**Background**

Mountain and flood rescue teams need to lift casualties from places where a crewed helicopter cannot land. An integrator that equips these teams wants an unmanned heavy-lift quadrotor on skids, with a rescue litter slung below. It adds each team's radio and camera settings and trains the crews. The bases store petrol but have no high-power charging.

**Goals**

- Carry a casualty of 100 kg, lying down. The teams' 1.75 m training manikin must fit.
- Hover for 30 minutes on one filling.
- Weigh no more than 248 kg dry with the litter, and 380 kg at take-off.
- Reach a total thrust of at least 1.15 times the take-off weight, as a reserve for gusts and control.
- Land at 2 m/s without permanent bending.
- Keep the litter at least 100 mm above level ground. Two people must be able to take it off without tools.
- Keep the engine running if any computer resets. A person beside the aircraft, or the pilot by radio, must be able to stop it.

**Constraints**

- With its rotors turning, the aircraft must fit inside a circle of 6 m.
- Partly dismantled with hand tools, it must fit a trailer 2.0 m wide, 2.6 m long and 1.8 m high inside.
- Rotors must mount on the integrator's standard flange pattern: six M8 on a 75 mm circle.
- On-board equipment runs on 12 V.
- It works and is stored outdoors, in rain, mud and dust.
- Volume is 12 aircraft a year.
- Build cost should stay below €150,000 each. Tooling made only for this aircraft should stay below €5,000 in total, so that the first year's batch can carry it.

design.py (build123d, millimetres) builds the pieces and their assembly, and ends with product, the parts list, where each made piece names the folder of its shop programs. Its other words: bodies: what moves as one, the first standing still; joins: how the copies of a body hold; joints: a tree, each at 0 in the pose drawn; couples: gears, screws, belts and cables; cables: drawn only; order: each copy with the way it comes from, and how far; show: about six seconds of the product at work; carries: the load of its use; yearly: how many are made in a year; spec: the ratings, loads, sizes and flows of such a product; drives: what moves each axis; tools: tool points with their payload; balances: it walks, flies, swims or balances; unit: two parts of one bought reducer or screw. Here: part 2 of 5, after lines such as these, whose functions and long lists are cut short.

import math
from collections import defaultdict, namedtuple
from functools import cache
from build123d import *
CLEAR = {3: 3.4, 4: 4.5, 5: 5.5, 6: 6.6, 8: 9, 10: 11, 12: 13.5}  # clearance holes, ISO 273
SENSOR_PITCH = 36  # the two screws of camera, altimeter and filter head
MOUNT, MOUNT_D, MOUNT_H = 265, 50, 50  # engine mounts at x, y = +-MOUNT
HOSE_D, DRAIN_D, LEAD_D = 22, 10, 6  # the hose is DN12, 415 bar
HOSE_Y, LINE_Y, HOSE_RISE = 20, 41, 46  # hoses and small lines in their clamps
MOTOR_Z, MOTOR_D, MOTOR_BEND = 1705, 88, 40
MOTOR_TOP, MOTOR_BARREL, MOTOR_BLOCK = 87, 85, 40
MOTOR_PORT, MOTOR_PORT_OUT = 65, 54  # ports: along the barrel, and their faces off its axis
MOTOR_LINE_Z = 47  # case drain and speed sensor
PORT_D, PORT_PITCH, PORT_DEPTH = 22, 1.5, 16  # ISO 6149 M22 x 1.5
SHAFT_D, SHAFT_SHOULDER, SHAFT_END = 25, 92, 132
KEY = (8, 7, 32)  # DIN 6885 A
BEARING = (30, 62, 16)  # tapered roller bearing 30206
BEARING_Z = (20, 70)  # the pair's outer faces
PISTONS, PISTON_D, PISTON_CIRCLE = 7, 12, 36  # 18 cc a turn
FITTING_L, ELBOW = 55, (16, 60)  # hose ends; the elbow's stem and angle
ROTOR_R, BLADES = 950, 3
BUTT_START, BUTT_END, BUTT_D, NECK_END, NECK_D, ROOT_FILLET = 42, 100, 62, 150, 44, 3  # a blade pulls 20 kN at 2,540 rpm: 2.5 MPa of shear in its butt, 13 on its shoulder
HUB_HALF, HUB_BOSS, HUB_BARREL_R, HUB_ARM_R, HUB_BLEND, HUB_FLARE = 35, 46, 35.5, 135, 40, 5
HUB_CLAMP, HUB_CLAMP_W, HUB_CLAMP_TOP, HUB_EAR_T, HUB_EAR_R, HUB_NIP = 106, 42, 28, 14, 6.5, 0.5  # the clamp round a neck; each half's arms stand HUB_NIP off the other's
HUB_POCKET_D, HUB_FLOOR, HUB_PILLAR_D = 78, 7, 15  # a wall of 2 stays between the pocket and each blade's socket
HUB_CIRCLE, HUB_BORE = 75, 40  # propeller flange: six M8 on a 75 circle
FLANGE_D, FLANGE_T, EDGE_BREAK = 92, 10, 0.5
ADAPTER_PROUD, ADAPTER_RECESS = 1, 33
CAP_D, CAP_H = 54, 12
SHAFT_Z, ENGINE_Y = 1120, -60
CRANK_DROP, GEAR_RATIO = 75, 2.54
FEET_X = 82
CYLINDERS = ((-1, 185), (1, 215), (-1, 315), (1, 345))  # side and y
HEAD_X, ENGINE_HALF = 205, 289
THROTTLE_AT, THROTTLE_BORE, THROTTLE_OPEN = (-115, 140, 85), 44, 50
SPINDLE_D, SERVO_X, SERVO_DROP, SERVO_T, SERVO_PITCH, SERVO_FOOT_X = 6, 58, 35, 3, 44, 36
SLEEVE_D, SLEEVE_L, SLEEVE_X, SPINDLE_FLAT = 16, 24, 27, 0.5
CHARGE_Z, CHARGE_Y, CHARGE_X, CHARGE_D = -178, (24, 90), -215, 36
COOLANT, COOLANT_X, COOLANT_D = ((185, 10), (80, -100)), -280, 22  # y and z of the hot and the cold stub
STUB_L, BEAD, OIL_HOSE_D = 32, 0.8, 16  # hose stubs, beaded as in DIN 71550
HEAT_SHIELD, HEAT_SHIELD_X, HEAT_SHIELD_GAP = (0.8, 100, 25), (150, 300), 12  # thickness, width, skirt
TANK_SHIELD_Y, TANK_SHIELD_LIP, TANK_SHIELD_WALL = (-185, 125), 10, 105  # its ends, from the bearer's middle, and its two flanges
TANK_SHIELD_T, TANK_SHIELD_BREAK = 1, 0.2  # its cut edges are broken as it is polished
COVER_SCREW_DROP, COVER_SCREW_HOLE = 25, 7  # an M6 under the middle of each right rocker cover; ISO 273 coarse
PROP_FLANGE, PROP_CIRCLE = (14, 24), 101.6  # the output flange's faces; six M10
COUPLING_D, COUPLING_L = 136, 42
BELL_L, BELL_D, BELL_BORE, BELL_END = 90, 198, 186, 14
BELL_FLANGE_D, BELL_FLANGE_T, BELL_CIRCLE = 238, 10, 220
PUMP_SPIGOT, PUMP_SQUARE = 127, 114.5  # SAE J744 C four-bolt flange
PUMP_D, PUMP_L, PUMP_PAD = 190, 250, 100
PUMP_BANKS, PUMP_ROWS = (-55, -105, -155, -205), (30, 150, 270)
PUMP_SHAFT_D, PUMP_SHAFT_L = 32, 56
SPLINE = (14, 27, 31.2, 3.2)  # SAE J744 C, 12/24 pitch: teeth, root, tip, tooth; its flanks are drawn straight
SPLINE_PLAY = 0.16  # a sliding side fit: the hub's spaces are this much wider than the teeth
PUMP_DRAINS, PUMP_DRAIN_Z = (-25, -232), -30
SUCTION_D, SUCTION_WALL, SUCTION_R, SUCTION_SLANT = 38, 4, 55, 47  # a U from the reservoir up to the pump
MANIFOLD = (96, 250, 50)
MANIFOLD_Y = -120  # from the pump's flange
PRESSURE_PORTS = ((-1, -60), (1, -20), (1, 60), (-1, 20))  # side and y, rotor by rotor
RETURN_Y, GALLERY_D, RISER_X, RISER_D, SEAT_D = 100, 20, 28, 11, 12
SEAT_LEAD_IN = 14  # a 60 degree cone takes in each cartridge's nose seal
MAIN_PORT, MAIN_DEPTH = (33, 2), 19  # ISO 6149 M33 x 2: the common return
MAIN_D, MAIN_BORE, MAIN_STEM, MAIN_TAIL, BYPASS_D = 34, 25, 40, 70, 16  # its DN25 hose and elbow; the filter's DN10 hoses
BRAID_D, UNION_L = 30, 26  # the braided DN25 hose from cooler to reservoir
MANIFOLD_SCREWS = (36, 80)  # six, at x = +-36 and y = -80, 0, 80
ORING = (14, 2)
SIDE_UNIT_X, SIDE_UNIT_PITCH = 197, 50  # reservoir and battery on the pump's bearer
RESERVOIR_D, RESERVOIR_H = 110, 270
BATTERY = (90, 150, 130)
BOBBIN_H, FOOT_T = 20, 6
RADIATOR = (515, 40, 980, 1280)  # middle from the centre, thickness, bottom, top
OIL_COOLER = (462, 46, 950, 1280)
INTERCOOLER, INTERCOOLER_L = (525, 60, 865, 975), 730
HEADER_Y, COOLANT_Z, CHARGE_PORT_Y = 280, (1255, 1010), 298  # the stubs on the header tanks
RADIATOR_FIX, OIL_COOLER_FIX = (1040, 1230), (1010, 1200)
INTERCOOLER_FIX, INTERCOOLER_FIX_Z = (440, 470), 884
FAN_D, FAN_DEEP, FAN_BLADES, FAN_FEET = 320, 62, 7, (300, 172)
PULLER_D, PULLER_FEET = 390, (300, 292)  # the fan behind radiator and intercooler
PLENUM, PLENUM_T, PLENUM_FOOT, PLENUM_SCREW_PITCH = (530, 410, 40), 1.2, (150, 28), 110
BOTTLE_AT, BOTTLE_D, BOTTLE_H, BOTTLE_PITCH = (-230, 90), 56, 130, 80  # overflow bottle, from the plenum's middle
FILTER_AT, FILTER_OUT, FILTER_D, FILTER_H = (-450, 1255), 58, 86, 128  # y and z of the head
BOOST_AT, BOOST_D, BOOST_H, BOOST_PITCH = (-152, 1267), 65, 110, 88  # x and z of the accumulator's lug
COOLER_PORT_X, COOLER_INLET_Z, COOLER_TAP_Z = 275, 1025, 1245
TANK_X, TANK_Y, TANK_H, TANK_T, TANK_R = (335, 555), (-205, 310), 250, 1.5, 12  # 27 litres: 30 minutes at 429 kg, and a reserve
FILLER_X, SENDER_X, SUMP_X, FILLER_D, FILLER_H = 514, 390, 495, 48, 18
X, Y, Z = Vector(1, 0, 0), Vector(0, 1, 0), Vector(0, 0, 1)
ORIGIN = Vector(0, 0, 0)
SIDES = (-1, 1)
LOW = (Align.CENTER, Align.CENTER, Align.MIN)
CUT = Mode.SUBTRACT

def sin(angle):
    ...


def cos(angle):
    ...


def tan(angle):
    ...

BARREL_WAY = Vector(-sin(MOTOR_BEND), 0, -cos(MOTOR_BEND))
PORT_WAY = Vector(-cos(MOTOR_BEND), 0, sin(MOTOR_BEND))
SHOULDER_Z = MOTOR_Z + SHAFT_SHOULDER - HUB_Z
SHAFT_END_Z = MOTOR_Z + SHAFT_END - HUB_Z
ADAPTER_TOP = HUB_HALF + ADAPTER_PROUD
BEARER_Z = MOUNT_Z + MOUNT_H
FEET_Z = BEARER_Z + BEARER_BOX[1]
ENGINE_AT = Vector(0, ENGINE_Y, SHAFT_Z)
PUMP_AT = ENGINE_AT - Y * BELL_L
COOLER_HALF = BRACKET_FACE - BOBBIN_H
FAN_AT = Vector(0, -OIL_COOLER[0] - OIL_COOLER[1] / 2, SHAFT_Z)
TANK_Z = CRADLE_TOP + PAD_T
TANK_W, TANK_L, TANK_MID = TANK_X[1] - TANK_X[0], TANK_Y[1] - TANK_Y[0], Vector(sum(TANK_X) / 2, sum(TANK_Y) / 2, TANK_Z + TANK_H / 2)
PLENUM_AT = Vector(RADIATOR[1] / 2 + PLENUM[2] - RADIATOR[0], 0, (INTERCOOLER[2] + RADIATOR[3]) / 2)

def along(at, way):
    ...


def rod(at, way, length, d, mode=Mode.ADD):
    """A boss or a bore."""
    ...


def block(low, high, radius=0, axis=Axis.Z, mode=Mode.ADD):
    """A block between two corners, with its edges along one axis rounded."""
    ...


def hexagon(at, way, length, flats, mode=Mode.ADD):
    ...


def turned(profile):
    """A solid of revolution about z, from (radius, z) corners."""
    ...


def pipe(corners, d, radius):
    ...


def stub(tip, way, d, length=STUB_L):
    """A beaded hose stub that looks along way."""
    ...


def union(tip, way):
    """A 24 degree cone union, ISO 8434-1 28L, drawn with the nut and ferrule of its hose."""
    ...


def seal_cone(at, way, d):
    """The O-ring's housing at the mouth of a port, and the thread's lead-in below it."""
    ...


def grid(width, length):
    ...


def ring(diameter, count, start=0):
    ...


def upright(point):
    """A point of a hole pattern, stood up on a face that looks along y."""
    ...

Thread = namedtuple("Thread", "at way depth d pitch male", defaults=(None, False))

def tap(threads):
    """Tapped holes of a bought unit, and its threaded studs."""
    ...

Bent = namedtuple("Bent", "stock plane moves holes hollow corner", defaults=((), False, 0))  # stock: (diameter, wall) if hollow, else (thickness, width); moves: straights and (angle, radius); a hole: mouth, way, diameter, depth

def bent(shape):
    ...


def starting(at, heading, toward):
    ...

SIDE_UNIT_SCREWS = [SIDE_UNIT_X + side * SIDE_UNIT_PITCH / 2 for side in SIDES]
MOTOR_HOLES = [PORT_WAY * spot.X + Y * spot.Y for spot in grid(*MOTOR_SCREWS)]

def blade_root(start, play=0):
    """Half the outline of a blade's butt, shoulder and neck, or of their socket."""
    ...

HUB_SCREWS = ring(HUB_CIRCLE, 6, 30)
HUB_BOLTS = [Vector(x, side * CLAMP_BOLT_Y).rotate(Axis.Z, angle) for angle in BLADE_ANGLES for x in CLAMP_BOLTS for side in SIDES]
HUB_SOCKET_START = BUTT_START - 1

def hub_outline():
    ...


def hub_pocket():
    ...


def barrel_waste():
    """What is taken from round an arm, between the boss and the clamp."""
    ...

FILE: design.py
def make_hub_half():
    """Upper and lower halves are alike, and meet boss to boss at z = 0. Each blade's shoulder bears on its socket's; the clamp holds the pitch that it is set to."""
    with BuildPart() as waste:
        revolve(barrel_waste(), axis=Axis.X)
        block((HUB_BOSS, -HUB_BOSS, -HUB_BOSS), (HUB_ARM_R, HUB_BOSS, HUB_BOSS), mode=Mode.INTERSECT)
        revolve(blade_root(HUB_SOCKET_START), axis=Axis.X)
        block((HUB_BOSS, -HUB_BOSS, -1), (NECK_END, HUB_BOSS, HUB_NIP))
        block((HUB_CLAMP, -HUB_BOSS, HUB_CLAMP_TOP), (NECK_END, HUB_BOSS, HUB_BOSS))
        for side in SIDES:
            block((HUB_CLAMP, side * HUB_CLAMP_W / 2, HUB_EAR_T), (NECK_END, side * HUB_BOSS, HUB_BOSS), HUB_EAR_R)
    with BuildPart() as half:
        extrude(hub_outline(), amount=HUB_HALF)
        with PolarLocations(0, BLADES):
            add(waste.part, mode=CUT)
        extrude(hub_pocket(), amount=HUB_HALF - HUB_FLOOR, mode=CUT)
        with BuildSketch():
            Circle(HUB_BORE / 2)
            with Locations(*HUB_SCREWS):
                Circle(CLEAR[8] / 2)
            with Locations(*HUB_BOLTS):
                Circle(CLEAR[6] / 2)
        extrude(amount=HUB_HALF, mode=CUT)
        chamfer([edge for edge in half.edges().filter_by(GeomType.CIRCLE) if abs(edge.radius - HUB_BORE / 2) < 0.01], 0.8)
    return half.part


ADAPTER_SPIGOT = HUB_BORE - 0.04
ADAPTER_FLOOR = SHAFT_END_Z + 3
KEYWAY_TO = SHAFT_D / 2 + 3.3  # DIN 6885


def make_rotor_adapter():
    """Keyed on the motor's shaft; its spigot centres both hub halves."""
    bore, spigot, under = SHAFT_D / 2, ADAPTER_SPIGOT / 2, -HUB_HALF - FLANGE_T
    with BuildPart() as adapter:
        add(turned([(bore + 0.5, SHOULDER_Z), (spigot, SHOULDER_Z), (spigot, under), (FLANGE_D / 2, under), (FLANGE_D / 2, -HUB_HALF), (spigot, -HUB_HALF), (spigot, ADAPTER_TOP - 1), (spigot - 1, ADAPTER_TOP),
                    (ADAPTER_RECESS / 2, ADAPTER_TOP), (ADAPTER_RECESS / 2, ADAPTER_FLOOR), (bore, ADAPTER_FLOOR), (bore, SHOULDER_Z + 0.5)]))
        rims = [(spigot, SHOULDER_Z), (FLANGE_D / 2, under), (FLANGE_D / 2, -HUB_HALF), (ADAPTER_RECESS / 2, ADAPTER_TOP)]
        chamfer([edge for edge in adapter.edges().filter_by(GeomType.CIRCLE) if any(math.dist(rim, (edge.radius, edge.arc_center.Z)) < 0.01 for rim in rims)], EDGE_BREAK)
        block((0, -KEY[0] / 2, SHOULDER_Z), (KEYWAY_TO, KEY[0] / 2, ADAPTER_FLOOR), mode=CUT)
        for spot in HUB_SCREWS:
            rod(spot + Z * under, Z, FLANGE_T, 8, CUT)
    return adapter.part


CAP_SEAT, CAP_PILOT, CAP_RECESS = 8, 5, 15


def make_hub_cap():
    """Draws the adapter down on the shaft's shoulder; z = 0 bears on the adapter."""
    pilot, hole = ADAPTER_RECESS / 2 - 0.1, CLEAR[8] / 2
    return turned([(hole, -CAP_PILOT), (pilot - 0.5, -CAP_PILOT), (pilot, 0.5 - CAP_PILOT), (pilot, 0), (CAP_D / 2, 0), (CAP_D / 2, CAP_H - 4), (CAP_D / 2 - 8, CAP_H), (CAP_RECESS / 2, CAP_H), (CAP_RECESS / 2, CAP_SEAT), (hole, CAP_SEAT)])


# ================================================================ hydraulic motor, bought
MOTOR_PORTS = {side: BARREL_WAY * MOTOR_PORT + PORT_WAY * MOTOR_PORT_OUT + Y * side * HOSE_Y for side in SIDES}
MOTOR_THREADS = [Thread(BARREL_WAY * MOTOR_BARREL + spot, -BARREL_WAY, 15, 8) for spot in MOTOR_HOLES] + [Thread(at, -PORT_WAY, PORT_DEPTH, PORT_D, PORT_PITCH) for at in MOTOR_PORTS.values()]
SHAFT_THREADS = [Thread(Z * SHAFT_END, -Z, 24, 8)]
MOTOR_LINES = {side: Vector(-MOTOR_D / 2 - 14, side * LINE_Y, MOTOR_LINE_Z) for side in SIDES}
BARREL_Z, SEAL_Z = (22, 47, 50), (76, 83)  # barrel, port plate and lip seal
KEY_Z = SHAFT_SHOULDER + 4


def make_motor_housing():
    cup, chamber = BEARING[1] / 2, 64
    with BuildPart() as housing:
        add(pipe([Z * (MOTOR_TOP - 16), ORIGIN, BARREL_WAY * (MOTOR_BARREL - MOTOR_BLOCK)], MOTOR_D, MOTOR_D / 2 + 4))
        add(turned([(0, MOTOR_TOP - 16), (MOTOR_D / 2 + 2, MOTOR_TOP - 16), (MOTOR_D / 2 + 2, MOTOR_TOP - 6), (MOTOR_D / 2 - 6, MOTOR_TOP), (0, MOTOR_TOP)]))
        with BuildSketch(Plane(origin=BARREL_WAY * MOTOR_BARREL, x_dir=PORT_WAY, z_dir=-BARREL_WAY)):
            RectangleRounded(MOTOR_D + 2, MOTOR_D + 2, 12)
        extrude(amount=MOTOR_BLOCK)
        for spot in grid(MOTOR_D - 13, MOTOR_D - 13):  # the port block's screws, and the seal carrier's seam and screws
            rod(BARREL_WAY * (MOTOR_BARREL - MOTOR_BLOCK) + PORT_WAY * spot.X + Y * spot.Y, -BARREL_WAY, 6, 10)
        add(turned([(MOTOR_D / 2 + 1, MOTOR_TOP - 12), (MOTOR_D, MOTOR_TOP - 12), (MOTOR_D, MOTOR_TOP - 11), (MOTOR_D / 2 + 1, MOTOR_TOP - 11)]), mode=CUT)
        for spot in ring(MOTOR_D - 24, 4, 45):
            rod(spot + Z * MOTOR_TOP, Z, 3, 9)
            hexagon(spot + Z * (MOTOR_TOP + 3), -Z, 2, 4, CUT)
        for side in SIDES:  # the two port bosses; case drain on the left, speed sensor on the right
            rod(MOTOR_PORTS[side], -PORT_WAY, 14, 34)
            rod((-18, side * 28, MOTOR_LINE_Z), Y * side, LINE_Y - 20, 20)
            rod(MOTOR_LINES[side], X, 40, 13)
        add(turned([(0, 0), (chamber / 2, 0), (chamber / 2, BEARING_Z[0]), (cup, BEARING_Z[0]), (cup, BEARING_Z[0] + BEARING[2]), (cup - 3, BEARING_Z[0] + BEARING[2]), (cup - 3, BEARING_Z[1] - BEARING[2]), (cup, BEARING_Z[1] - BEARING[2]),
                    (cup, SEAL_Z[0]), (21, SEAL_Z[0]), (21, SEAL_Z[1]), (BEARING[0] / 2 + 0.05, SEAL_Z[1]), (BEARING[0] / 2 + 0.05, MOTOR_TOP), (0, MOTOR_TOP)]), mode=CUT)
        rod(ORIGIN, BARREL_WAY, BARREL_Z[2], chamber - 6, CUT)
        with Locations(Z * -6):
            Sphere(chamber / 2 - 1.5, mode=CUT)
        for side in SIDES:  # passages from the ports to the port plate
            rod(MOTOR_PORTS[side], -PORT_WAY, MOTOR_PORT_OUT + 6, 11, CUT)
            rod(BARREL_WAY * BARREL_Z[2] + Y * side * (HOSE_Y - 2), BARREL_WAY, MOTOR_PORT - BARREL_Z[2], 9, CUT)
        tap(MOTOR_THREADS)
        for at in MOTOR_PORTS.values():
            seal_cone(at, -PORT_WAY, PORT_D)
    return housing.part


def key_slot(size, shaft_d, at, way, out):
    """The seat of a parallel key, sunk 0.6 of its height."""
    with BuildSketch(Plane(origin=at + way * size[2] / 2 + out * (shaft_d / 2 - 0.6 * size[1]), x_dir=way, z_dir=out)) as slot:
        SlotOverall(size[2], size[0])
    extrude(slot.sketch, amount=size[1], dir=out, mode=CUT)


def make_motor_shaft():
    journal = (BEARING[0] + 0.015) / 2  # m5
    with BuildPart() as shaft:
        add(turned([(0, 0), (27, 0), (27, 12), (journal + 5, 14), (journal + 5, BEARING_Z[0]), (journal, BEARING_Z[0]), (journal, BEARING_Z[1]), (journal + 5, BEARING_Z[1]), (journal + 5, SEAL_Z[0] - 1), (journal, SEAL_Z[0] - 1),
                    (journal, SHAFT_SHOULDER), (SHAFT_D / 2 - 0.01, SHAFT_SHOULDER), (SHAFT_D / 2 - 0.01, SHAFT_END - 1), (SHAFT_D / 2 - 1, SHAFT_END), (0, SHAFT_END)]))
        Torus(PISTON_CIRCLE / 2, PISTON_D / 2 - 0.3, mode=CUT)  # the seven ball sockets as one groove
        key_slot(KEY, SHAFT_D, Z * KEY_Z, Z, X)
        tap(SHAFT_THREADS)
    return shaft.part


def make_motor_barrel():
    """Barrel, pistons and port plate, drawn at rest as one piece."""
    with BuildPart() as barrel:
        rod(BARREL_WAY * BARREL_Z[0], BARREL_WAY, BARREL_Z[1] - BARREL_Z[0], 50)
        rod(BARREL_WAY * BARREL_Z[1], BARREL_WAY, BARREL_Z[2] - BARREL_Z[1], 54)
        for ball in ring(PISTON_CIRCLE, PISTONS):
            bore = (-PORT_WAY * ball.X + Y * ball.Y) * 0.9
            crown = BARREL_Z[0] + 14 + ball.dot(BARREL_WAY)
            neck = bore + BARREL_WAY * (BARREL_Z[0] + 1) - ball
            rod(ball, neck, neck.length, PISTON_D / 2)
            with Locations(ball):
                Sphere(PISTON_D / 2 - 0.5)
            rod(bore + BARREL_WAY * crown, BARREL_WAY, BARREL_Z[2] - crown, PISTON_D, CUT)
    return barrel.part


def make_motor_bearing_cup():
    outside, width = BEARING[1] / 2, BEARING[2]
    return turned([(outside - 2.5, 2), (outside, 2), (outside, width), (outside - 5.75, width)])


def make_motor_bearing_cone():
    """The inner ring with its rollers."""
    bore, outside, width = BEARING[0] / 2, BEARING[1] / 2, BEARING[2]
    with BuildPart() as cone:
        add(turned([(bore, 0), (outside - 7, 0), (outside - 7, 2), (outside - 8, 2), (outside - 11.25, width), (bore, width)]))
        with PolarLocations(0, 14):
            with Locations(along((outside - 5.85, 0, 2.5), (-0.25, 0, 1))):
                Cylinder(3.1, width - 4, align=LOW)
    return cone.part


def make_motor_seal():
    bore, height = BEARING[0] / 2, SEAL_Z[1] - SEAL_Z[0]
    return turned([(bore - 0.5, 1), (bore + 2, 1), (bore + 2, height - 2), (19, height - 2), (19, 0), (21, 0), (21, height), (bore + 1, height), (bore - 0.5, height - 3)])


def parallel_key(size):
    with BuildPart() as key:
        with BuildSketch():
            SlotOverall(size[2], size[0] - 0.02)
        extrude(amount=size[1])
    return key.part


FITTING_THREADS = [Thread(ORIGIN, -Z, PORT_DEPTH - 1, PORT_D, PORT_PITCH, True)]
ELBOW_WAY = Vector(sin(ELBOW[1]), 0, cos(ELBOW[1]))
ELBOW_END = Z * ELBOW[0] + ELBOW_WAY * FITTING_L


def make_hose_end():
    with BuildPart() as fitting:
        tap(FITTING_THREADS)
        hexagon(ORIGIN, Z, 10, 27)
        rod(Z * 10, Z, 8, 18)
        rod(Z * 18, Z, FITTING_L - 18, HOSE_D + 5)
        rod(Z * -PORT_DEPTH, Z, FITTING_L + PORT_DEPTH, 10, CUT)
    return fitting.part


def make_hose_elbow():
    with BuildPart() as fitting:
        tap(FITTING_THREADS)
        hexagon(ORIGIN, Z, 7, 27)
        add(pipe([Z, Z * ELBOW[0], ELBOW_END], 18, 14))
        rod(ELBOW_END, -ELBOW_WAY, FITTING_L - 22, HOSE_D + 5)
        add(pipe([Z * -PORT_DEPTH, Z * ELBOW[0], ELBOW_END + ELBOW_WAY], 10, 14), mode=CUT)
    return fitting.part


# ================================================================ engine, bought: a turbocharged flat-four with its gearbox
BELL_SCREWS = [upright(spot) for spot in ring(BELL_CIRCLE, 6)]
PUMP_SCREWS = [upright(spot) for spot in grid(PUMP_SQUARE, PUMP_SQUARE)]
PROP_SCREWS = [upright(spot) for spot in ring(PROP_CIRCLE, 6)]
THROTTLE = Vector(THROTTLE_AT)
SERVO_FEET = [THROTTLE + Vector(-SERVO_FOOT_X, side * SERVO_PITCH / 2, -SERVO_DROP) for side in SIDES]
ENGINE_FEET = [Vector(side * FEET_X, MOUNT, FEET_Z) - ENGINE_AT for side in SIDES]
COVER_SCREWS = [Vector(ENGINE_HALF, y, -CRANK_DROP - COVER_SCREW_DROP) for side, y in CYLINDERS if side > 0]
ENGINE_THREADS = [Thread(at, Y, 18, 8) for at in BELL_SCREWS] + [Thread(at, Z, 20, 10) for at in ENGINE_FEET] + [Thread(at, -Z, 10, 4) for at in SERVO_FEET] + [Thread(at, -X, 14, 6) for at in COVER_SCREWS]
OUTPUT_THREADS = [Thread(at - Y * PROP_FLANGE[1], Y, PROP_FLANGE[1] - PROP_FLANGE[0], 10) for at in PROP_SCREWS]
CRANK = Z * -CRANK_DROP
GEARS_Y, CASE_SPAN, REAR_Y = (40, 70), (110, 420), 480
PINION_D = 2 * CRANK_DROP / (1 + GEAR_RATIO)
HEAD_HALF, EXHAUST_X, EXHAUST_Z = 58, 235, -155
TURBINE, COMPRESSOR, FILTER_SEAT = Vector(-120, 590, -30), Vector(-210, 590, -30), 40  # the turbocharger's axis lies along x
COLLECTOR, SILENCER, TAILPIPE = Vector(TURBINE.X, TURBINE.Y - 40, -175), Vector(-70, 655, -130), (270, 170, 15)  # the tailpipe's place along the silencer, length and rise
OIL_TANK, OIL_TANK_R = Vector(175, 500, -95), 62
OIL_STUBS, OIL_STUB_L = (Vector(45, OIL_TANK.Y, -75), Vector(45, OIL_TANK.Y, -40)), 25  # feed and scavenge, on the oil pump
PAD_ALTERNATOR, PLATE_COOLER = Vector(115, 95, 45), Vector(-15, REAR_Y + 40, -65)
ENGINE_PLUGS = {"harness": Vector(150, 250, 80), "alternator": Vector(0, REAR_Y - 25, 20), "pad": PAD_ALTERNATOR + Vector(0, 80, 54), "starter": Vector(120, 90, -150), "earth": Vector(62, 20, -150), "fuel": Vector(120, 380, 80)}


def make_engine():
    with BuildPart() as engine:
        rod(ORIGIN, Y, 20, BELL_FLANGE_D)
        rod(ORIGIN, -Y, 4, BELL_BORE - 0.1)
        with BuildSketch(Plane.XZ.offset(-CASE_SPAN[0])):
            with Locations((0, -CRANK_DROP / 2)):
                SlotCenterToCenter(CRANK_DROP, 134, rotation=90)
        extrude(amount=CASE_SPAN[0] - 20)
        block((-85, CASE_SPAN[0], -CRANK_DROP - 95), (85, CASE_SPAN[1], -CRANK_DROP + 90), 35, Axis.Y)
        rod(CRANK + Y * CASE_SPAN[1], Y, REAR_Y - CASE_SPAN[1], 160)  # alternator
        for at in ENGINE_FEET:
            block(at + Vector(-22, -25, 0), at + Vector(22, 25, 75), 8)
        block((-70, 190, 50), (70, 410, 118), 28, Axis.Y)  # air box
        block((-30, 230, 10), (30, 370, 55))
        for side, y in CYLINDERS:
            axis = CRANK + Y * y
            rod(axis + X * side * 80, X * side, HEAD_X - 80, 92)
            for x in range(100, HEAD_X - 5, 14):
                rod(axis + X * side * x, X * side, 3, 120)
            block(axis + Vector(side * HEAD_X, -60, -HEAD_HALF), axis + Vector(side * (ENGINE_HALF - 22), 60, HEAD_HALF), 14, Axis.X)
            block(axis + Vector(side * (ENGINE_HALF - 22), -46, -42), axis + Vector(side * ENGINE_HALF, 46, 42), 20, Axis.X)
            add(pipe([(side * 60, y + 36, 80), (side * EXHAUST_X, y + 36, 80), (side * EXHAUST_X, y + 36, HEAD_HALF - CRANK_DROP - 5)], 34, 55))
        outlet, duct_x, duct_y = COMPRESSOR + Z * 38, -126, CASE_SPAN[1] + 25
        add(pipe([(CHARGE_X + 10, CHARGE_Y[1], CHARGE_Z), (duct_x, CHARGE_Y[1], CHARGE_Z), (duct_x, duct_y, CHARGE_Z), (outlet.X, duct_y, outlet.Z), outlet], CHARGE_D, 45))  # compressor to intercooler
        block((duct_x, 250, CHARGE_Z), (-60, 280, CHARGE_Z + 25))
        rod(COMPRESSOR - X * 23, X, 46, 116)
        rod(COMPRESSOR - X * FILTER_SEAT, X, TURBINE.X - 28 - COMPRESSOR.X + FILTER_SEAT, 52)
        add(pipe([(CHARGE_X + 10, CHARGE_Y[0], CHARGE_Z), (THROTTLE.X - 30, CHARGE_Y[0], CHARGE_Z), (THROTTLE.X - 30, CHARGE_Y[0], THROTTLE.Z), THROTTLE - Y * 70, THROTTLE + Y * 60, (-50, 215, THROTTLE.Z)], CHARGE_D, 25))  # and on to the throttle
        for y in CHARGE_Y:
            stub(Vector(CHARGE_X, y, CHARGE_Z), -X, CHARGE_D)
        rod(THROTTLE - Y * 32, Y, 64, THROTTLE_BORE + 6)
        block(THROTTLE + Vector(-SERVO_X, -32, -SERVO_DROP), THROTTLE + Vector(-22, 32, -SERVO_DROP - 14))
        block(THROTTLE + Vector(-22, -10, -SERVO_DROP - 14), THROTTLE + Vector(0, 10, -20))
        stub(Vector(COOLANT_X, *COOLANT[1]), -X, COOLANT_D, -COOLANT_X - 50)
        add(pipe([(-EXHAUST_X, COOLANT[0][0], -25), (-EXHAUST_X, *COOLANT[0]), (COOLANT_X + 10, *COOLANT[0])], COOLANT_D, 20))
        stub(Vector(COOLANT_X, *COOLANT[0]), -X, COOLANT_D, 20)
        rod(PAD_ALTERNATOR, -Y, 55, 84)  # accessory drive
        block((30, PAD_ALTERNATOR.Y - 50, 10), (PAD_ALTERNATOR.X, PAD_ALTERNATOR.Y - 5, 50))
        block((-50, REAR_Y, -110), (OIL_STUBS[0].X - OIL_STUB_L, REAR_Y + 40, -20), 10, Axis.Y)  # oil pump
        for at in OIL_STUBS:
            stub(at, X, OIL_HOSE_D, OIL_STUB_L)
        rod(ENGINE_PLUGS["starter"] + Y * 12, Y, 130, 62)
        block((70, 130, -160), (110, 200, -125))
        rod(ENGINE_PLUGS["starter"], Y, 14, 12)
        rod(ENGINE_PLUGS["earth"], -X, 40, 12)
        block((20, 14, -158), (40, 30, -110))
        rod(ENGINE_PLUGS["alternator"], -Z, 20, 16)
        for name in ("harness", "fuel"):
            rod(ENGINE_PLUGS[name] + Z * 30, -Z, 20, 16)
        block((70, CASE_SPAN[1] - 20, OIL_TANK.Z - 12), (OIL_TANK.X + 30, OIL_TANK.Y + 20, OIL_TANK.Z))  # shelf of the oil tank
        rod(Y * -4, Y, CASE_SPAN[0] - 4, 35.1, CUT)
        rod(Y * (GEARS_Y[0] - 4), Y, GEARS_Y[1] - GEARS_Y[0] + 8, 2 * CRANK_DROP - PINION_D + 6, CUT)
        rod(CRANK + Y * (GEARS_Y[0] - 4), Y, GEARS_Y[1] - GEARS_Y[0] + 8, PINION_D + 8, CUT)
        rod(CRANK + Y * GEARS_Y[0], Y, REAR_Y - GEARS_Y[0] - 10, 36.1, CUT)
        rod(CRANK + Y * (CASE_SPAN[0] + 25), Y, CASE_SPAN[1] - CASE_SPAN[0] - 45, 124, CUT)
        for side, y in CYLINDERS:  # bores of 84; pistons and rods are left out
            rod(CRANK + Y * y, X * side, HEAD_X, 84, CUT)
        rod(THROTTLE - Y * 28, Y, 56, THROTTLE_BORE, CUT)
        rod(THROTTLE - X * 30, X, 54, SPINDLE_D + 0.05, CUT)
        tap(ENGINE_THREADS)
    return engine.part


def make_engine_output_shaft():
    with BuildPart() as shaft:
        rod(Y * -PROP_FLANGE[0], Y, CASE_SPAN[0] + 4, 35)
        rod(Y * -PROP_FLANGE[1], Y, PROP_FLANGE[1] - PROP_FLANGE[0], 124)
        rod(Y * GEARS_Y[0], Y, GEARS_Y[1] - GEARS_Y[0], 2 * CRANK_DROP - PINION_D - 0.5)
        rod(Y * (GEARS_Y[0] - 3.95), Y, GEARS_Y[1] - GEARS_Y[0] + 7.9, 50)  # thrust collars
        tap(OUTPUT_THREADS)
    return shaft.part


def make_engine_crankshaft():
    throw, ends = 30.5, [GEARS_Y[1]]
    with BuildPart() as crank:
        rod(Y * GEARS_Y[0], Y, GEARS_Y[1] - GEARS_Y[0], PINION_D - 0.5)
        for (_, first), (_, second), way in ((*CYLINDERS[:2], 1), (*CYLINDERS[2:], -1)):
            rod(Y * ends[-1], Y, first - 20 - ends[-1], 36)
            for y, side in ((first, way), (second, -way)):
                rod(Vector(side * throw, y - 12, 0), Y, 24, 34)
            for y in (first - 20, (first + second) / 2 - 5, second + 10):
                rod(Y * y, Y, 10, 104)
            ends.append(second + 20)
        rod(Y * ends[-1], Y, REAR_Y - 12 - ends[-1], 36)
    return crank.part


def make_engine_exhaust():
    """Both headers join and rise into the turbine, which blows through the silencer; the tailpipe points aft and up, away from the litter."""
    under, (place_x, length, rise) = -CRANK_DROP - HEAD_HALF, TAILPIPE
    tail, aft = SILENCER + X * place_x, Vector(0, cos(rise), sin(rise))
    with BuildPart() as exhaust:
        for side in SIDES:
            front, rear = (y for bank, y in CYLINDERS if bank == side)
            add(pipe([(side * EXHAUST_X, front, under), (side * EXHAUST_X, front, EXHAUST_Z), (side * EXHAUST_X, CASE_SPAN[1], EXHAUST_Z), (side * EXHAUST_X, COLLECTOR.Y, COLLECTOR.Z), COLLECTOR], 34, 20))
            rod((side * EXHAUST_X, rear, under), -Z, under - EXHAUST_Z, 30)
        rod(COLLECTOR - Z * 22, Z, TURBINE.Z - COLLECTOR.Z + 22, 42)
        rod(TURBINE - X * 28, X, 56, 110)
        add(pipe([TURBINE, TURBINE + X * 100, (TURBINE.X + 100, SILENCER.Y, SILENCER.Z)], 50, 45))
        with Locations(along(SILENCER, X)):
            add(turned([(0, 0), (40, 0), (56, 14), (56, 326), (40, 340), (0, 340)]))
        rod(tail, aft, length, 44)
        rod(tail, aft, length, 41, CUT)
    return exhaust.part


def make_engine_oil_tank():
    with BuildPart() as tank:
        add(turned([(0, 0), (OIL_TANK_R - 10, 0), (OIL_TANK_R, 12), (OIL_TANK_R, 170), (50, 184), (20, 184), (20, 204), (0, 204)]))
        for at in OIL_STUBS:
            stub(Vector(-OIL_TANK_R - OIL_STUB_L, 0, at.Z - OIL_TANK.Z), -X, OIL_HOSE_D, OIL_STUB_L + 5)
    return tank.part

def make_engine_oil_cooler():
    """A stack of plates on the oil pump; oil and coolant reach it through its foot."""
    with BuildPart() as cooler:
        block((-30, 0, -42), (30, 42, 42), 10, Axis.Y)
        for y in range(4, 42, 5):
            block((-33, y, -45), (33, y + 2, 45), 13, Axis.Y)
    return cooler.part


def make_engine_alternator():
    with BuildPart() as alternator:
        rod(ORIGIN, Y, 110, 88)
        chamfer(alternator.edges().filter_by(GeomType.CIRCLE).sort_by(Axis.Y)[-1], 8)
        rod(ENGINE_PLUGS["pad"] - PAD_ALTERNATOR, -Z, 14, 16)
    return alternator.part


HEAT_SHIELD_Z, HEAT_SHIELD_TURN = FEET_Z + HEAT_SHIELD_GAP, (90, 2 * HEAT_SHIELD[0])
HEAT_SHIELD_SHAPE = Bent((HEAT_SHIELD[0], HEAT_SHIELD_X[1] - HEAT_SHIELD_X[0]), starting(Vector(sum(HEAT_SHIELD_X) / 2, -HEAT_SHIELD[1] / 2, HEAT_SHIELD_Z + HEAT_SHIELD[0] / 2 - HEAT_SHIELD_TURN[1] - HEAT_SHIELD[2]), Z, Y),
                         (HEAT_SHIELD[2], HEAT_SHIELD_TURN, HEAT_SHIELD[1] - 2 * HEAT_SHIELD_TURN[1], HEAT_SHIELD_TURN, HEAT_SHIELD[2]), [(Vector(x, 0, HEAT_SHIELD_Z), Z, CLEAR[8], HEAT_SHIELD[0]) for x in SIDE_UNIT_SCREWS], corner=5)


def make_heat_shield():
    """Bright steel between a header and the bearer's end with its rubber mount."""
    return bent(HEAT_SHIELD_SHAPE)


def tank_shield():
    thick, turn = TANK_SHIELD_T, (90, 2 * TANK_SHIELD_T)
    lip = Vector(HEAT_SHIELD_X[0] + thick / 2, sum(TANK_SHIELD_Y) / 2, HEAT_SHIELD_Z + thick / 2 + turn[1] + TANK_SHIELD_LIP)
    holes = [(Vector(x, 0, HEAT_SHIELD_Z), Z, CLEAR[8], thick) for x in SIDE_UNIT_SCREWS] + [(ENGINE_AT + at - Y * MOUNT, X, COVER_SCREW_HOLE, thick) for at in COVER_SCREWS]
    return Bent((thick, TANK_SHIELD_Y[1] - TANK_SHIELD_Y[0]), starting(lip, -Z, X), (TANK_SHIELD_LIP, turn, ENGINE_HALF - HEAT_SHIELD_X[0] - 2 * turn[1], turn, TANK_SHIELD_WALL), holes, corner=5)


TANK_SHIELD_SHAPE = tank_shield()


def make_tank_heat_shield():
    """A bright steel trough round the right header, open at both ends: its floor covers the fuel pumps and the rubber mount, and its wall stands before the tank."""
    with BuildPart() as shield:
        add(bent(TANK_SHIELD_SHAPE))
        chamfer(shield.faces().sort_by(Axis.Z)[0].edges().filter_by(GeomType.CIRCLE), TANK_SHIELD_BREAK)  # runs on all round the rim
    return shield.part


def make_engine_air_filter():
    return turned([(0, 0), (26, 0), (26, 14), (48, 14), (48, 22), (45, 22), (38, 104), (40, 104), (40, 110), (0, 110)])


def spindle_flat():
    """Where the sleeve's set screws bear."""
    block((-SLEEVE_X, -SPINDLE_D, SPINDLE_D / 2 - SPINDLE_FLAT), (-SLEEVE_X - SLEEVE_L, SPINDLE_D, SPINDLE_D), mode=CUT)


def make_throttle_spindle():
    with BuildPart() as spindle:
        rod(X * 23.5, -X, 23.5 + SLEEVE_X + SLEEVE_L / 2 - 1, SPINDLE_D - 0.02)
        rod(Y * -0.75, Y, 1.5, THROTTLE_BORE - 0.6)
        spindle_flat()
    return spindle.part


# ---------------------------------------------------------------- throttle drive, about the butterfly's centre
SERVO_SCREWS = [Vector(-SERVO_X, side * SERVO_PITCH / 2, 0) for side in SIDES]
SERVO_THREADS = [Thread(at, -X, 10, 4) for at in SERVO_SCREWS]
SERVO_BRACKET = Bent((SERVO_T, 60), starting(Vector(SERVO_T / 2 - SERVO_X, 0, 16), -Z, X), (16 + SERVO_DROP - 2 * SERVO_T, (90, 1.5 * SERVO_T), SERVO_X - SERVO_FOOT_X + 2),
                     [(at, X, CLEAR[4], SERVO_T) for at in SERVO_SCREWS] + [(X * -SERVO_X, X, 12, SERVO_T)] + [(at - THROTTLE, Z, CLEAR[4], SERVO_T) for at in SERVO_FEET], corner=4)
SLEEVE_SCREWS = (6, SLEEVE_L - 6)
SERVO_PLUG = Vector(-SERVO_X - 34, -44, 0)


def make_servo_bracket():
    return bent(SERVO_BRACKET)


def make_servo_case():
    with BuildPart() as case:
        block((-SERVO_X, -30, -14), (-SERVO_X - 50, 30, 14), 6, Axis.X)
        rod(SERVO_PLUG, Y, 16, 11)
        rod(X * -SERVO_X, -X, 16, SPINDLE_D + 0.05, CUT)
        tap(SERVO_THREADS)
    return case.part


def make_servo_output():
    with BuildPart() as output:
        rod(X * -(SLEEVE_X + SLEEVE_L / 2 + 1), -X, SERVO_X + 15 - SLEEVE_X - SLEEVE_L / 2 - 1, SPINDLE_D - 0.02)
        spindle_flat()
    return output.part


def make_throttle_sleeve():
    with BuildPart() as sleeve:
        Cylinder(SLEEVE_D / 2, SLEEVE_L, align=LOW)
        Cylinder(SPINDLE_D / 2, SLEEVE_L, align=LOW, mode=CUT)
        chamfer(sleeve.edges().filter_by(GeomType.CIRCLE), 0.5)
        for z in SLEEVE_SCREWS:
            rod(Z * z, X, SLEEVE_D, 4, CUT)
    return sleeve.part


# ================================================================ coupling, bell housing, pump and manifold
COUPLING_SEAT = 30
PUMP_FEET = [Vector(side * FEET_X, -MOUNT, FEET_Z) - PUMP_AT for side in SIDES]
PUMP_TOP = Vector(0, MANIFOLD_Y, PUMP_PAD)
MANIFOLD_HOLES = [Vector(side * MANIFOLD_SCREWS[0], k * MANIFOLD_SCREWS[1], 0) for side in SIDES for k in (-1, 0, 1)]
RISERS = [Vector(side * RISER_X, y, 0) for side, y in PRESSURE_PORTS]
PUMP_THREADS = [Thread(at, -Y, 20, 12) for at in PUMP_SCREWS] + [Thread(at, Z, 20, 10) for at in PUMP_FEET] + [Thread(PUMP_TOP + at, -Z, 18, 8) for at in MANIFOLD_HOLES]
RESERVOIR_AT, BATTERY_AT = (Vector(x * SIDE_UNIT_X, -MOUNT, FEET_Z) for x in SIDES)
RESERVOIR_OUT, SUCTION_WAY = Vector(0, RESERVOIR_D / 2 + STUB_L + 8, 44), Vector(cos(SUCTION_SLANT), 0, sin(SUCTION_SLANT))
PUMP_INLET = RESERVOIR_AT + RESERVOIR_OUT + SUCTION_WAY * 2 * SUCTION_R - PUMP_AT
PUMP_NIPPLES = {(side, end): Vector(side * (PUMP_D / 2 + 20), y, PUMP_DRAIN_Z) for side in SIDES for end, y in zip((1, -1), PUMP_DRAINS)}
PUMP_PLUG = Vector(PUMP_D / 2 + 10, -PUMP_L + 14, 25)


def spline(y, length, play=0, mode=Mode.ADD):
    teeth, root, tip, tooth = SPLINE
    with BuildSketch(Plane.XZ.offset(-y)) as section:
        with PolarLocations(root / 2, teeth):
            Rectangle(tip - root + 4 * play, tooth + play)
        Circle(root / 2 + 2 * play)
    extrude(section.sketch, amount=length, dir=Y, mode=mode)


def make_coupling():
    """The origin is on the engine's flange. Its flange, bonded rubber ring and splined hub are drawn as one piece."""
    with BuildPart() as coupling:
        rod(ORIGIN, -Y, COUPLING_L, COUPLING_D)
        chamfer(coupling.edges().filter_by(GeomType.CIRCLE), 3)
        spline(-COUPLING_L, COUPLING_L, SPLINE_PLAY, CUT)
        for at in PROP_SCREWS:
            rod(at, -Y, COUPLING_L, CLEAR[10], CUT)
            rod(at - Y * COUPLING_SEAT, -Y, COUPLING_L, 18, CUT)
    return coupling.part


def make_bell_housing():
    """z runs from the gearbox's face to the pump's flange."""
    bore, spigot, outside = BELL_BORE / 2, PUMP_SPIGOT / 2, BELL_D / 2
    with BuildPart() as bell:
        add(turned([(bore + 1, 0), (BELL_FLANGE_D / 2, 0), (BELL_FLANGE_D / 2, BELL_FLANGE_T), (outside, BELL_FLANGE_T), (outside, BELL_L - 1), (outside - 1, BELL_L), (spigot + 1, BELL_L), (spigot, BELL_L - 1),
                    (spigot, BELL_L - BELL_END), (bore, BELL_L - BELL_END), (bore, 1)]))
        for at in ring(BELL_CIRCLE, 6):
            rod(at, Z, BELL_FLANGE_T, CLEAR[8], CUT)
        for at in grid(PUMP_SQUARE, PUMP_SQUARE):
            rod(at + Z * BELL_L, -Z, BELL_END, CLEAR[12], CUT)
    return bell.part


def make_pump():
    """Four banks of three radial cylinders, each under a solenoid inlet valve; the origin is the middle of its flange."""
    with BuildPart() as pump:
        rod(ORIGIN, -Y, PUMP_L, PUMP_D)
        chamfer(pump.edges().filter_by(GeomType.CIRCLE).sort_by(Axis.Y)[0], 8)
        rod(ORIGIN, Y, 10, PUMP_SPIGOT - 0.05)
        block((-MANIFOLD[0] / 2, -12, 60), (MANIFOLD[0] / 2, 12 - PUMP_L, PUMP_PAD))
        for at in PUMP_FEET:
            block(at + Vector(-14, -22, 0), (at.X + 14, at.Y + 22, -55), 6)
            block((at.X * 0.6, at.Y - 20, -75), (at.X, at.Y + 20, -55))
        for y in PUMP_BANKS:
            for angle in PUMP_ROWS:
                out = Vector(cos(angle), 0, sin(angle))
                hexagon(Y * y + out * (PUMP_D / 2 - 5), out, 20, 38)
                rod(Y * y + out * (PUMP_D / 2 + 15), out, 26, 32)
                rod(Y * y, out, PUMP_D / 2 - 18, 24, CUT)  # pistons are left out
        elbow = PUMP_INLET - Y * (STUB_L + 23)
        add(pipe([PUMP_INLET - Y * 10, elbow, Vector(elbow.X / 2, elbow.Y, elbow.Z / 2)], SUCTION_D, 22))
        stub(PUMP_INLET, Y, SUCTION_D, 20)
        for (side, _), at in PUMP_NIPPLES.items():
            rod(at, X * -side, 34, 12)
        rod(PUMP_PLUG, -X, 24, 18)
        rod(Y * 10, -Y, PUMP_L, PUMP_SHAFT_D + 8.1, CUT)
        rod(Y * (PUMP_BANKS[0] + 22), -Y, PUMP_BANKS[0] - PUMP_BANKS[-1] + 44, 92, CUT)
        for at in RISERS:
            rod(PUMP_TOP + at, -Z, 30, RISER_D, CUT)
        tap(PUMP_THREADS)
    return pump.part


def make_pump_shaft():
    with BuildPart() as shaft:
        rod(Y * 9, Y, 9, PUMP_SHAFT_D)
        spline(18, PUMP_SHAFT_L - 18)
        rod(Y * 9, -Y, PUMP_L - 2, PUMP_SHAFT_D + 8)
        for k, y in enumerate(PUMP_BANKS):  # 3 x 24 bore x 17.7 stroke: 24 cc an outlet
            rod(Vector(8.85 * cos(90 * k), y + 15, 8.85 * sin(90 * k)), -Y, 30, 68)
    return shaft.part


SIDE_PORTS = [(Vector(side * MANIFOLD[0] / 2, y, 0), X * -side) for side, y in PRESSURE_PORTS]
RETURN_PORTS = [(Vector(side * MANIFOLD[0] / 2, end * RETURN_Y, 0), X * -side) for side, end in ((-1, -1), (1, -1), (1, 1), (-1, 1))]
VALVE_PORTS = [(Vector(-at.X, at.Y, 0), -way) for at, way in SIDE_PORTS]
END_PORTS = [(Y * end * MANIFOLD[1] / 2, Y * -end) for end in SIDES]
PORT_DRILL, PORT_DRILLED, VALVE_DRILLED = PORT_D - PORT_PITCH, PORT_DEPTH + 4, (MANIFOLD[0] + GALLERY_D) / 2 + 1
RISER_DEPTH, ORING_RECESS = MANIFOLD[2] / 2 + 4, (ORING[0] + 2 * ORING[1] - 0.2, 1.5)  # the recess grips its ring


def make_manifold():
    """Each pump outlet rises to its hose port; a relief and check cartridge joins it across to the common return gallery."""
    with BuildPart() as manifold:
        Box(*MANIFOLD)
        rod(*END_PORTS[0], MANIFOLD[1], GALLERY_D, CUT)
        for at, way in SIDE_PORTS + RETURN_PORTS + VALVE_PORTS + END_PORTS[:1]:
            rod(at, way, PORT_DEPTH, PORT_D, CUT)
            rod(at, way, VALVE_DRILLED if (at, way) in VALVE_PORTS else PORT_DRILLED, PORT_DRILL, CUT)
            seal_cone(at, way, PORT_D)
        seal_cone(*END_PORTS[1], MAIN_PORT[0])
        rod(*END_PORTS[1], MAIN_DEPTH, MAIN_PORT[0], CUT)
        rod(*END_PORTS[1], MAIN_DEPTH + 4, MAIN_PORT[0] - MAIN_PORT[1], CUT)
        for at, way in SIDE_PORTS + RETURN_PORTS:
            rod(at, way, MANIFOLD[0] / 2, SEAT_D, CUT)
        for at, way in VALVE_PORTS:
            with Locations(along(at + way * VALVE_DRILLED, way)):
                Cone(SEAT_LEAD_IN / 2, 0, SEAT_LEAD_IN / 2 / tan(30), align=LOW, mode=CUT)
        for at in RISERS:
            rod(at - Z * MANIFOLD[2] / 2, Z, RISER_DEPTH, RISER_D, CUT)
            rod(at - Z * MANIFOLD[2] / 2, Z, ORING_RECESS[1], ORING_RECESS[0], CUT)
        for at in MANIFOLD_HOLES:
            rod(at - Z * MANIFOLD[2] / 2, Z, MANIFOLD[2], CLEAR[8], CUT)
    return manifold.part


def make_relief_valve():
    """Its poppets, spring and passages are left out."""
    with BuildPart() as valve:
        tap(FITTING_THREADS)
        hexagon(ORIGIN, Z, 12, 27)
        rod(Z * 12, Z, 14, 18)
        rod(ORIGIN, -Z, VALVE_DRILLED + 9, SEAT_D - 0.04)
    return valve.part


MAIN_THREADS = [Thread(ORIGIN, -Z, MAIN_DEPTH - 3, *MAIN_PORT, True)]
MAIN_END = Vector(MAIN_TAIL, 0, MAIN_STEM)


def make_return_elbow():
    corners = [Z * -MAIN_DEPTH, Z * MAIN_STEM, MAIN_END + X]
    with BuildPart() as fitting:
        tap(MAIN_THREADS)
        hexagon(ORIGIN, Z, 12, 41)
        add(pipe([Z, corners[1], MAIN_END], MAIN_BORE + 5, 24))
        rod(MAIN_END, -X, 40, MAIN_D + 4)
        add(pipe(corners, MAIN_BORE, 24), mode=CUT)
    return fitting.part


def make_port_plug():
    with BuildPart() as plug:
        tap(FITTING_THREADS)
        rod(ORIGIN, Z, 5, 27)
        hexagon(Z * 5, -Z, 8, 10, CUT)
    return plug.part


def make_o_ring():
    with BuildPart() as seal:
        Torus((ORING[0] + ORING[1]) / 2, ORING[1] / 2)
    return seal.part


SIDE_UNIT_THREADS = [Thread(X * side * SIDE_UNIT_PITCH / 2, Z, 18, 8) for side in SIDES]
RESERVOIR_IN, RESERVOIR_BYPASS = Vector(0, -125, 50), Vector(-RESERVOIR_D / 2 - 12, 0, 232)
POLES = [Vector(side * 24, 55, BATTERY[2] + 14) for side in SIDES]


def make_reservoir():
    radius = RESERVOIR_D / 2
    with BuildPart() as reservoir:
        add(turned([(0, 0), (radius, 0), (radius, RESERVOIR_H - 20), (radius - 20, RESERVOIR_H), (6, RESERVOIR_H), (6, RESERVOIR_H + 14), (0, RESERVOIR_H + 14)]))
        stub(RESERVOIR_OUT, Y, SUCTION_D, STUB_L + 16)
        inlet = [RESERVOIR_IN, RESERVOIR_IN + Z * 55, (0, 10 - radius, RESERVOIR_IN.Z + 55)]
        add(pipe(inlet, BRAID_D, 22))
        union(RESERVOIR_IN, -Z)
        rod(RESERVOIR_BYPASS, X, 16, BYPASS_D)
        hexagon(Vector(0, radius - 3, RESERVOIR_BYPASS.Z), Y, 25, 19)  # filling and bleeding coupling
        rod(Z * 24, Z, RESERVOIR_H - 48, RESERVOIR_D - 5, CUT)
        rod(RESERVOIR_OUT, -Y, STUB_L + 20, SUCTION_D - 5, CUT)
        add(pipe(inlet, MAIN_BORE, 22), mode=CUT)
        rod(RESERVOIR_BYPASS, X, 18, 10, CUT)
        tap(SIDE_UNIT_THREADS)
    return reservoir.part


SUCTION_HOSE = Bent((SUCTION_D + 2 * SUCTION_WALL, SUCTION_WALL), starting(RESERVOIR_AT + RESERVOIR_OUT - Y * (STUB_L - 2), Y, SUCTION_WAY), (STUB_L, (90, SUCTION_R), (90, SUCTION_R), STUB_L), hollow=True)


def make_hose_clip():
    radius = SUCTION_D / 2 + SUCTION_WALL
    with BuildPart() as clip:
        rod(Z * -6, Z, 12, 2 * radius + 1.6)
        block((radius, -9, -7), (radius + 10, 9, 7), 3, Axis.Y)
        hexagon((radius + 5.5, 9, 0), Y, 6, 7)
        rod(Z * -8, Z, 16, 2 * radius, CUT)
    return clip.part


BATTERY_THREADS = SIDE_UNIT_THREADS + [Thread(POLES[1], -Z, 12, 6)]
FUSE_BAR, FUSE_STUD = 3, Vector(0, -30, 36)
FUEL_PUMP_AT = Vector(SIDE_UNIT_X, MOUNT, BEARER_Z)
FUEL_IN, FUEL_OUT, FUEL_PLUG = Vector(20, -205, -27), Vector(-20, -205, -27), Vector(48, -170, -27)


def make_fuel_pump():
    """Two pumps under their heat shield; the origin is between its screws."""
    with BuildPart() as unit:
        block((-36, -190, 0), (36, 18, -FOOT_T), 5)
        for at in (FUEL_IN, FUEL_OUT):
            rod(at, Y, 16, DRAIN_D)
            rod(at + Y * 15, Y, 150, 42.5)
        rod(FUEL_PLUG, -X, 12, 12)
        for side in SIDES:
            rod(X * side * SIDE_UNIT_PITCH / 2, -Z, FOOT_T, CLEAR[8], CUT)
    return unit.part


def make_battery_fuse():
    with BuildPart() as fuse:
        block((-10, 10, 0), (10, FUSE_STUD.Y - 11, FUSE_BAR), 3)
        block((-8, FUSE_STUD.Y + 8, FUSE_BAR), (8, FUSE_STUD.Y - 8, 16), 2)
        rod(FUSE_STUD, -Z, 20, 8)
        rod(ORIGIN, Z, FUSE_BAR, CLEAR[6], CUT)
    return fuse.part


def make_battery():
    with BuildPart() as battery:
        block((-BATTERY[0] / 2, -BATTERY[1] / 2, 0), (BATTERY[0] / 2, BATTERY[1] / 2, BATTERY[2]), 6)
        for at in POLES:
            rod(at, -Z, 14, 16)
        tap(BATTERY_THREADS)
    return battery.part


# ================================================================ coolers, bought; each in a frame with its outer face toward -y
def matrix(spec, half, header):
    """A finned core between two header tanks."""
    middle, deep, low, high = spec
    with BuildPart() as core:
        block((header - half, -middle - deep / 2, low), (half - header, -middle + deep / 2, high))
        tubes = round((high - low - 12) / 14)
        for side in SIDES:
            block((side * half, -middle - deep / 2, low), (side * (half - header), -middle + deep / 2, high), 4, Axis.X)
        with Locations(*((0, -middle + side * deep / 2, low + 6 + (k + 0.5) * (high - low - 12) / tubes) for side in SIDES for k in range(tubes))):
            Box(2 * (half - header) - 8, 5, 8, mode=CUT)
    return core.part


def side_threads(spots):
    return [Thread(Vector(side * COOLER_HALF, -out, z), X * -side, 20, 6) for side in SIDES for out, z in spots]


RADIATOR_SPOTS = [(RADIATOR[0], z) for z in RADIATOR_FIX]
OIL_COOLER_SPOTS = [(OIL_COOLER[0], z) for z in OIL_COOLER_FIX]
INTERCOOLER_SPOTS = [(out, INTERCOOLER_FIX_Z) for out in INTERCOOLER_FIX]
FAN_SCREWS = [FAN_AT + upright(spot) for spot in grid(*FAN_FEET)]
BOOST_SCREWS = [Vector(BOOST_AT[0] + side * BOOST_PITCH / 2, FAN_AT.Y, BOOST_AT[1]) for side in SIDES]
OIL_COOLER_THREADS = side_threads(OIL_COOLER_SPOTS) + [Thread(at, Y, 14, 6) for at in FAN_SCREWS + BOOST_SCREWS]
COOLER_IN = Vector(-COOLER_PORT_X, FAN_AT.Y + OIL_COOLER[1] + UNION_L, COOLER_INLET_Z)
COOLER_TAP = Vector(-COOLER_PORT_X, FAN_AT.Y - 16, COOLER_TAP_Z)
OIL_SENSOR = Vector(COOLER_PORT_X, COOLER_IN.Y, SHAFT_Z)
COOLER_OUT = Vector(COOLER_PORT_X, -OIL_COOLER[0], OIL_COOLER[2] - UNION_L)
INNER_FACE = RADIATOR[1] / 2 - RADIATOR[0]
PLENUM_SCREWS = grid(2 * HEADER_Y, PLENUM_SCREW_PITCH)
RADIATOR_THREADS = side_threads(RADIATOR_SPOTS) + [Thread(Vector(at.X, INNER_FACE, PLENUM_AT.Z + PLENUM_FOOT[0] / 2 + at.Y), -Y, 14, 6) for at in PLENUM_SCREWS]
COOLANT_STUBS = [Vector(-HEADER_Y, INNER_FACE + STUB_L, z) for z in COOLANT_Z]
CHARGE_STUBS = [Vector(-side * CHARGE_PORT_Y, INNER_FACE + STUB_L, CHARGE_Z + SHAFT_Z) for side in SIDES]
RADIATOR_NECK = Vector(HEADER_Y, -RADIATOR[0], RADIATOR[3])
OVERFLOW = RADIATOR_NECK + Vector(0, 22, 4)


def make_radiator():
    """Two passes: in and out at the far header, above and below its baffle. The near header has the filler, drawn with its pressure cap."""
    with BuildPart() as radiator:
        add(matrix(RADIATOR, COOLER_HALF, 30))
        for z in (RADIATOR[2], RADIATOR[3] - 8):  # top and bottom bars
            block((-COOLER_HALF + 4, -RADIATOR[0], z), (COOLER_HALF - 4, INNER_FACE - RADIATOR[1] - 3, z + 8))
        for at in COOLANT_STUBS:
            stub(at, Y, COOLANT_D)
        rod(RADIATOR_NECK, Z, 10, 26)
        rod(RADIATOR_NECK + Z * 10, Z, 8, 38)
        rod(OVERFLOW, -Y, 14, 6)
        tap(RADIATOR_THREADS)
    return radiator.part


def make_intercooler():
    with BuildPart() as cooler:
        add(matrix(INTERCOOLER, INTERCOOLER_L / 2, 85))
        for side in SIDES:
            block((side * COOLER_HALF, -INTERCOOLER[0], INTERCOOLER_FIX_Z - 15), (side * (COOLER_HALF - 24), 15 - INTERCOOLER_FIX[0], INTERCOOLER_FIX_Z + 15))
        for at in CHARGE_STUBS:
            stub(at, Y, CHARGE_D)
        tap(side_threads(INTERCOOLER_SPOTS))
    return cooler.part


def make_oil_cooler():
    with BuildPart() as cooler:
        add(matrix(OIL_COOLER, COOLER_HALF, 40))
        for at in FAN_SCREWS + BOOST_SCREWS:
            rod(at, Y, 16, 18)
        union(COOLER_IN, Y)
        union(COOLER_OUT, -Z)
        rod(COOLER_TAP, Y, 20, BYPASS_D + 2)
        hexagon(OIL_SENSOR, -Y, UNION_L, 14)
        tap(OIL_COOLER_THREADS)
    return cooler.part


def fan_plug(d):
    return Vector(d / 2 + 14, 0, 20)


def fan_shroud(d, feet):
    """Ring, guard and motor; z points away from the cooler."""
    radius = d / 2
    with BuildPart() as shroud:
        add(turned([(radius - 8, 0), (radius, 0), (radius, FAN_DEEP - 14), (radius - 6, FAN_DEEP), (radius - 18, FAN_DEEP), (radius - 18, FAN_DEEP - 5), (radius - 8, FAN_DEEP - 9)]))
        add(turned([(0, FAN_DEEP - 18), (46, FAN_DEEP - 18), (46, FAN_DEEP + 8), (36, FAN_DEEP + 16), (0, FAN_DEEP + 16)]))
        with BuildSketch(Plane.XY.offset(FAN_DEEP - 4.5)):
            for guard in range(round(radius) - 30, 50, -12):
                Circle(guard + 1.5)
                Circle(guard - 1.5, mode=CUT)
            with PolarLocations(radius / 2 + 14, 8):
                Rectangle(radius - 54, 5)
        extrude(amount=4)
        for at in grid(*feet):
            with BuildSketch():
                SlotCenterPoint(at * 0.965, at, 20)
                Circle(radius - 4, mode=CUT)
            extrude(amount=FOOT_T)
            rod(at, Z, FOOT_T, CLEAR[6], CUT)
        rod(fan_plug(d), -X, 18, 14)
        rod(Z * (FAN_DEEP - 18), Z, 26, 10.05, CUT)
    return shroud.part


def fan_wheel(d):
    tip = d / 2 - 14
    with BuildPart() as wheel:
        rod(Z * 10, Z, FAN_DEEP - 30, 96)
        rod(Z * 10, Z, FAN_DEEP - 4, 10)
        with PolarLocations(0, FAN_BLADES):
            with Locations(Location((0, 0, FAN_DEEP / 2 - 5), (22, 0, 0))):
                with BuildPart(mode=Mode.PRIVATE) as vane:
                    with BuildSketch():
                        Polygon((38, -20), (tip - 6, -40), (tip, 0), (tip - 6, 40), (38, 20), align=None)
                    extrude(amount=1.2, both=True)
                add(vane.part)
    return wheel.part


PLENUM_R = 2 * PLENUM_T  # the bends' outside radius
BOTTLE_SCREWS = [Y * side * BOTTLE_PITCH / 2 for side in SIDES]
BOTTLE_THREADS = [Thread(at, Z, 10, 6) for at in BOTTLE_SCREWS]
BOTTLE_NIPPLE = Vector(-BOTTLE_D / 2 - 14, 10 - BOTTLE_H / 2, BOTTLE_D / 2 + 4)
PLENUM_HOLES = [(ORIGIN, PULLER_D - 16), *((at, CLEAR[6]) for at in grid(*PULLER_FEET)), *((at + Vector(BOTTLE_AT), CLEAR[6]) for at in BOTTLE_SCREWS)]


def make_plenum():
    """A tray behind radiator and intercooler, with a foot on each of the radiator's headers; the fan's face is z = 0."""
    turn, back, wall = (90, PLENUM_R - PLENUM_T / 2), (-90, PLENUM_R - PLENUM_T / 2), PLENUM[2] - 2 * PLENUM_R
    with BuildPart() as plenum:
        for way, span, width in ((X, *PLENUM[:2]), (Y, *PLENUM[1::-1])):
            shape = Bent((PLENUM_T, width - 2 * PLENUM_R), starting(way * (PLENUM_T - span) / 2 - Z * (PLENUM_R + wall), Z, way), (wall, turn, span - 2 * PLENUM_R, turn, wall))
            add(shape.plane.location * bent(shape))
        for side in SIDES:
            shape = Bent((PLENUM_T, PLENUM_FOOT[0]), starting(Vector(side * (PLENUM[0] - PLENUM_T) / 2, PLENUM_FOOT[0] / 2, -PLENUM_R - wall), -Z, X * -side), (back, PLENUM_FOOT[1]))
            add(shape.plane.location * bent(shape))
        for at, d in PLENUM_HOLES:
            rod(at, -Z, PLENUM_T, d, CUT)
        for at in PLENUM_SCREWS:
            rod(at + Vector(0, PLENUM_FOOT[0] / 2, -PLENUM[2]), Z, PLENUM_T, CLEAR[6], CUT)
    return plenum.part


def make_overflow_bottle():
    with BuildPart() as bottle:
        rod((0, -BOTTLE_H / 2, BOTTLE_NIPPLE.Z), Y, BOTTLE_H, BOTTLE_D)
        rod((0, BOTTLE_H / 2, BOTTLE_NIPPLE.Z), Y, 14, 34)
        block((-10, -BOTTLE_PITCH / 2 - 10, 0), (10, BOTTLE_PITCH / 2 + 10, 12), 4)
        rod(BOTTLE_NIPPLE, X, 18, 6)
        tap(BOTTLE_THREADS)
    return bottle.part


FILTER_HEAD_H, FILTER_PORT = 40, 50
FILTER_HEAD_THREADS = [Thread(Vector(FILTER_OUT, side * SENSOR_PITCH / 2, 0), -X, 15, 6) for side in SIDES] + [Thread(Z * -FILTER_HEAD_H / 2, -Z, 12, 20, 1.5, True)]
FILTER_CAN_THREADS = [Thread(ORIGIN, -Z, 14, 20, 1.5)]
BOOST_PORT = Vector(0, -BOOST_D / 2 - 5, BOOST_H - 10)


def make_filter_head():
    with BuildPart() as head:
        rod(Z * -FILTER_HEAD_H / 2, Z, FILTER_HEAD_H, 76)
        block((0, -28, -14), (FILTER_OUT, 28, 14))
        for side in SIDES:
            hexagon(Y * side * FILTER_PORT, Y * -side, 20, 27)
        tap(FILTER_HEAD_THREADS)
    return head.part


def make_filter_can():
    with BuildPart() as can:
        rod(ORIGIN, -Z, FILTER_H, FILTER_D)
        fillet(can.edges().filter_by(GeomType.CIRCLE).sort_by(Axis.Z)[0], 14)
        tap(FILTER_CAN_THREADS)
    return can.part


def make_accumulator():
    radius, lug = BOOST_D / 2, BOOST_PITCH / 2
    with BuildPart() as vessel:
        with Locations((0, BOOST_PORT.Y, -22)):
            add(turned([(0, 0), (radius - 12, 0), (radius, 12), (radius, BOOST_H - 22), (radius - 8, BOOST_H - 10), (radius - 8, BOOST_H), (6, BOOST_H), (6, BOOST_H + 12), (0, BOOST_H + 12)]))
        block((-lug - 8, 0, -10), (lug + 8, -FOOT_T, 10), 4, Axis.Y)
        block((-14, 0, -9), (14, -14, 9))
        for side in SIDES:
            rod(X * side * lug, -Y, FOOT_T, CLEAR[6], CUT)
    return vessel.part


# ================================================================ fuel tank: two folded halves, four baffles and two ends, TIG welded
FILLER_AT, SENDER_AT, SUMP_AT = Vector(FILLER_X, TANK_MID.Y, TANK_Z + TANK_H), Vector(SENDER_X, TANK_MID.Y, TANK_Z + TANK_H), Vector(SUMP_X, TANK_MID.Y, TANK_Z)
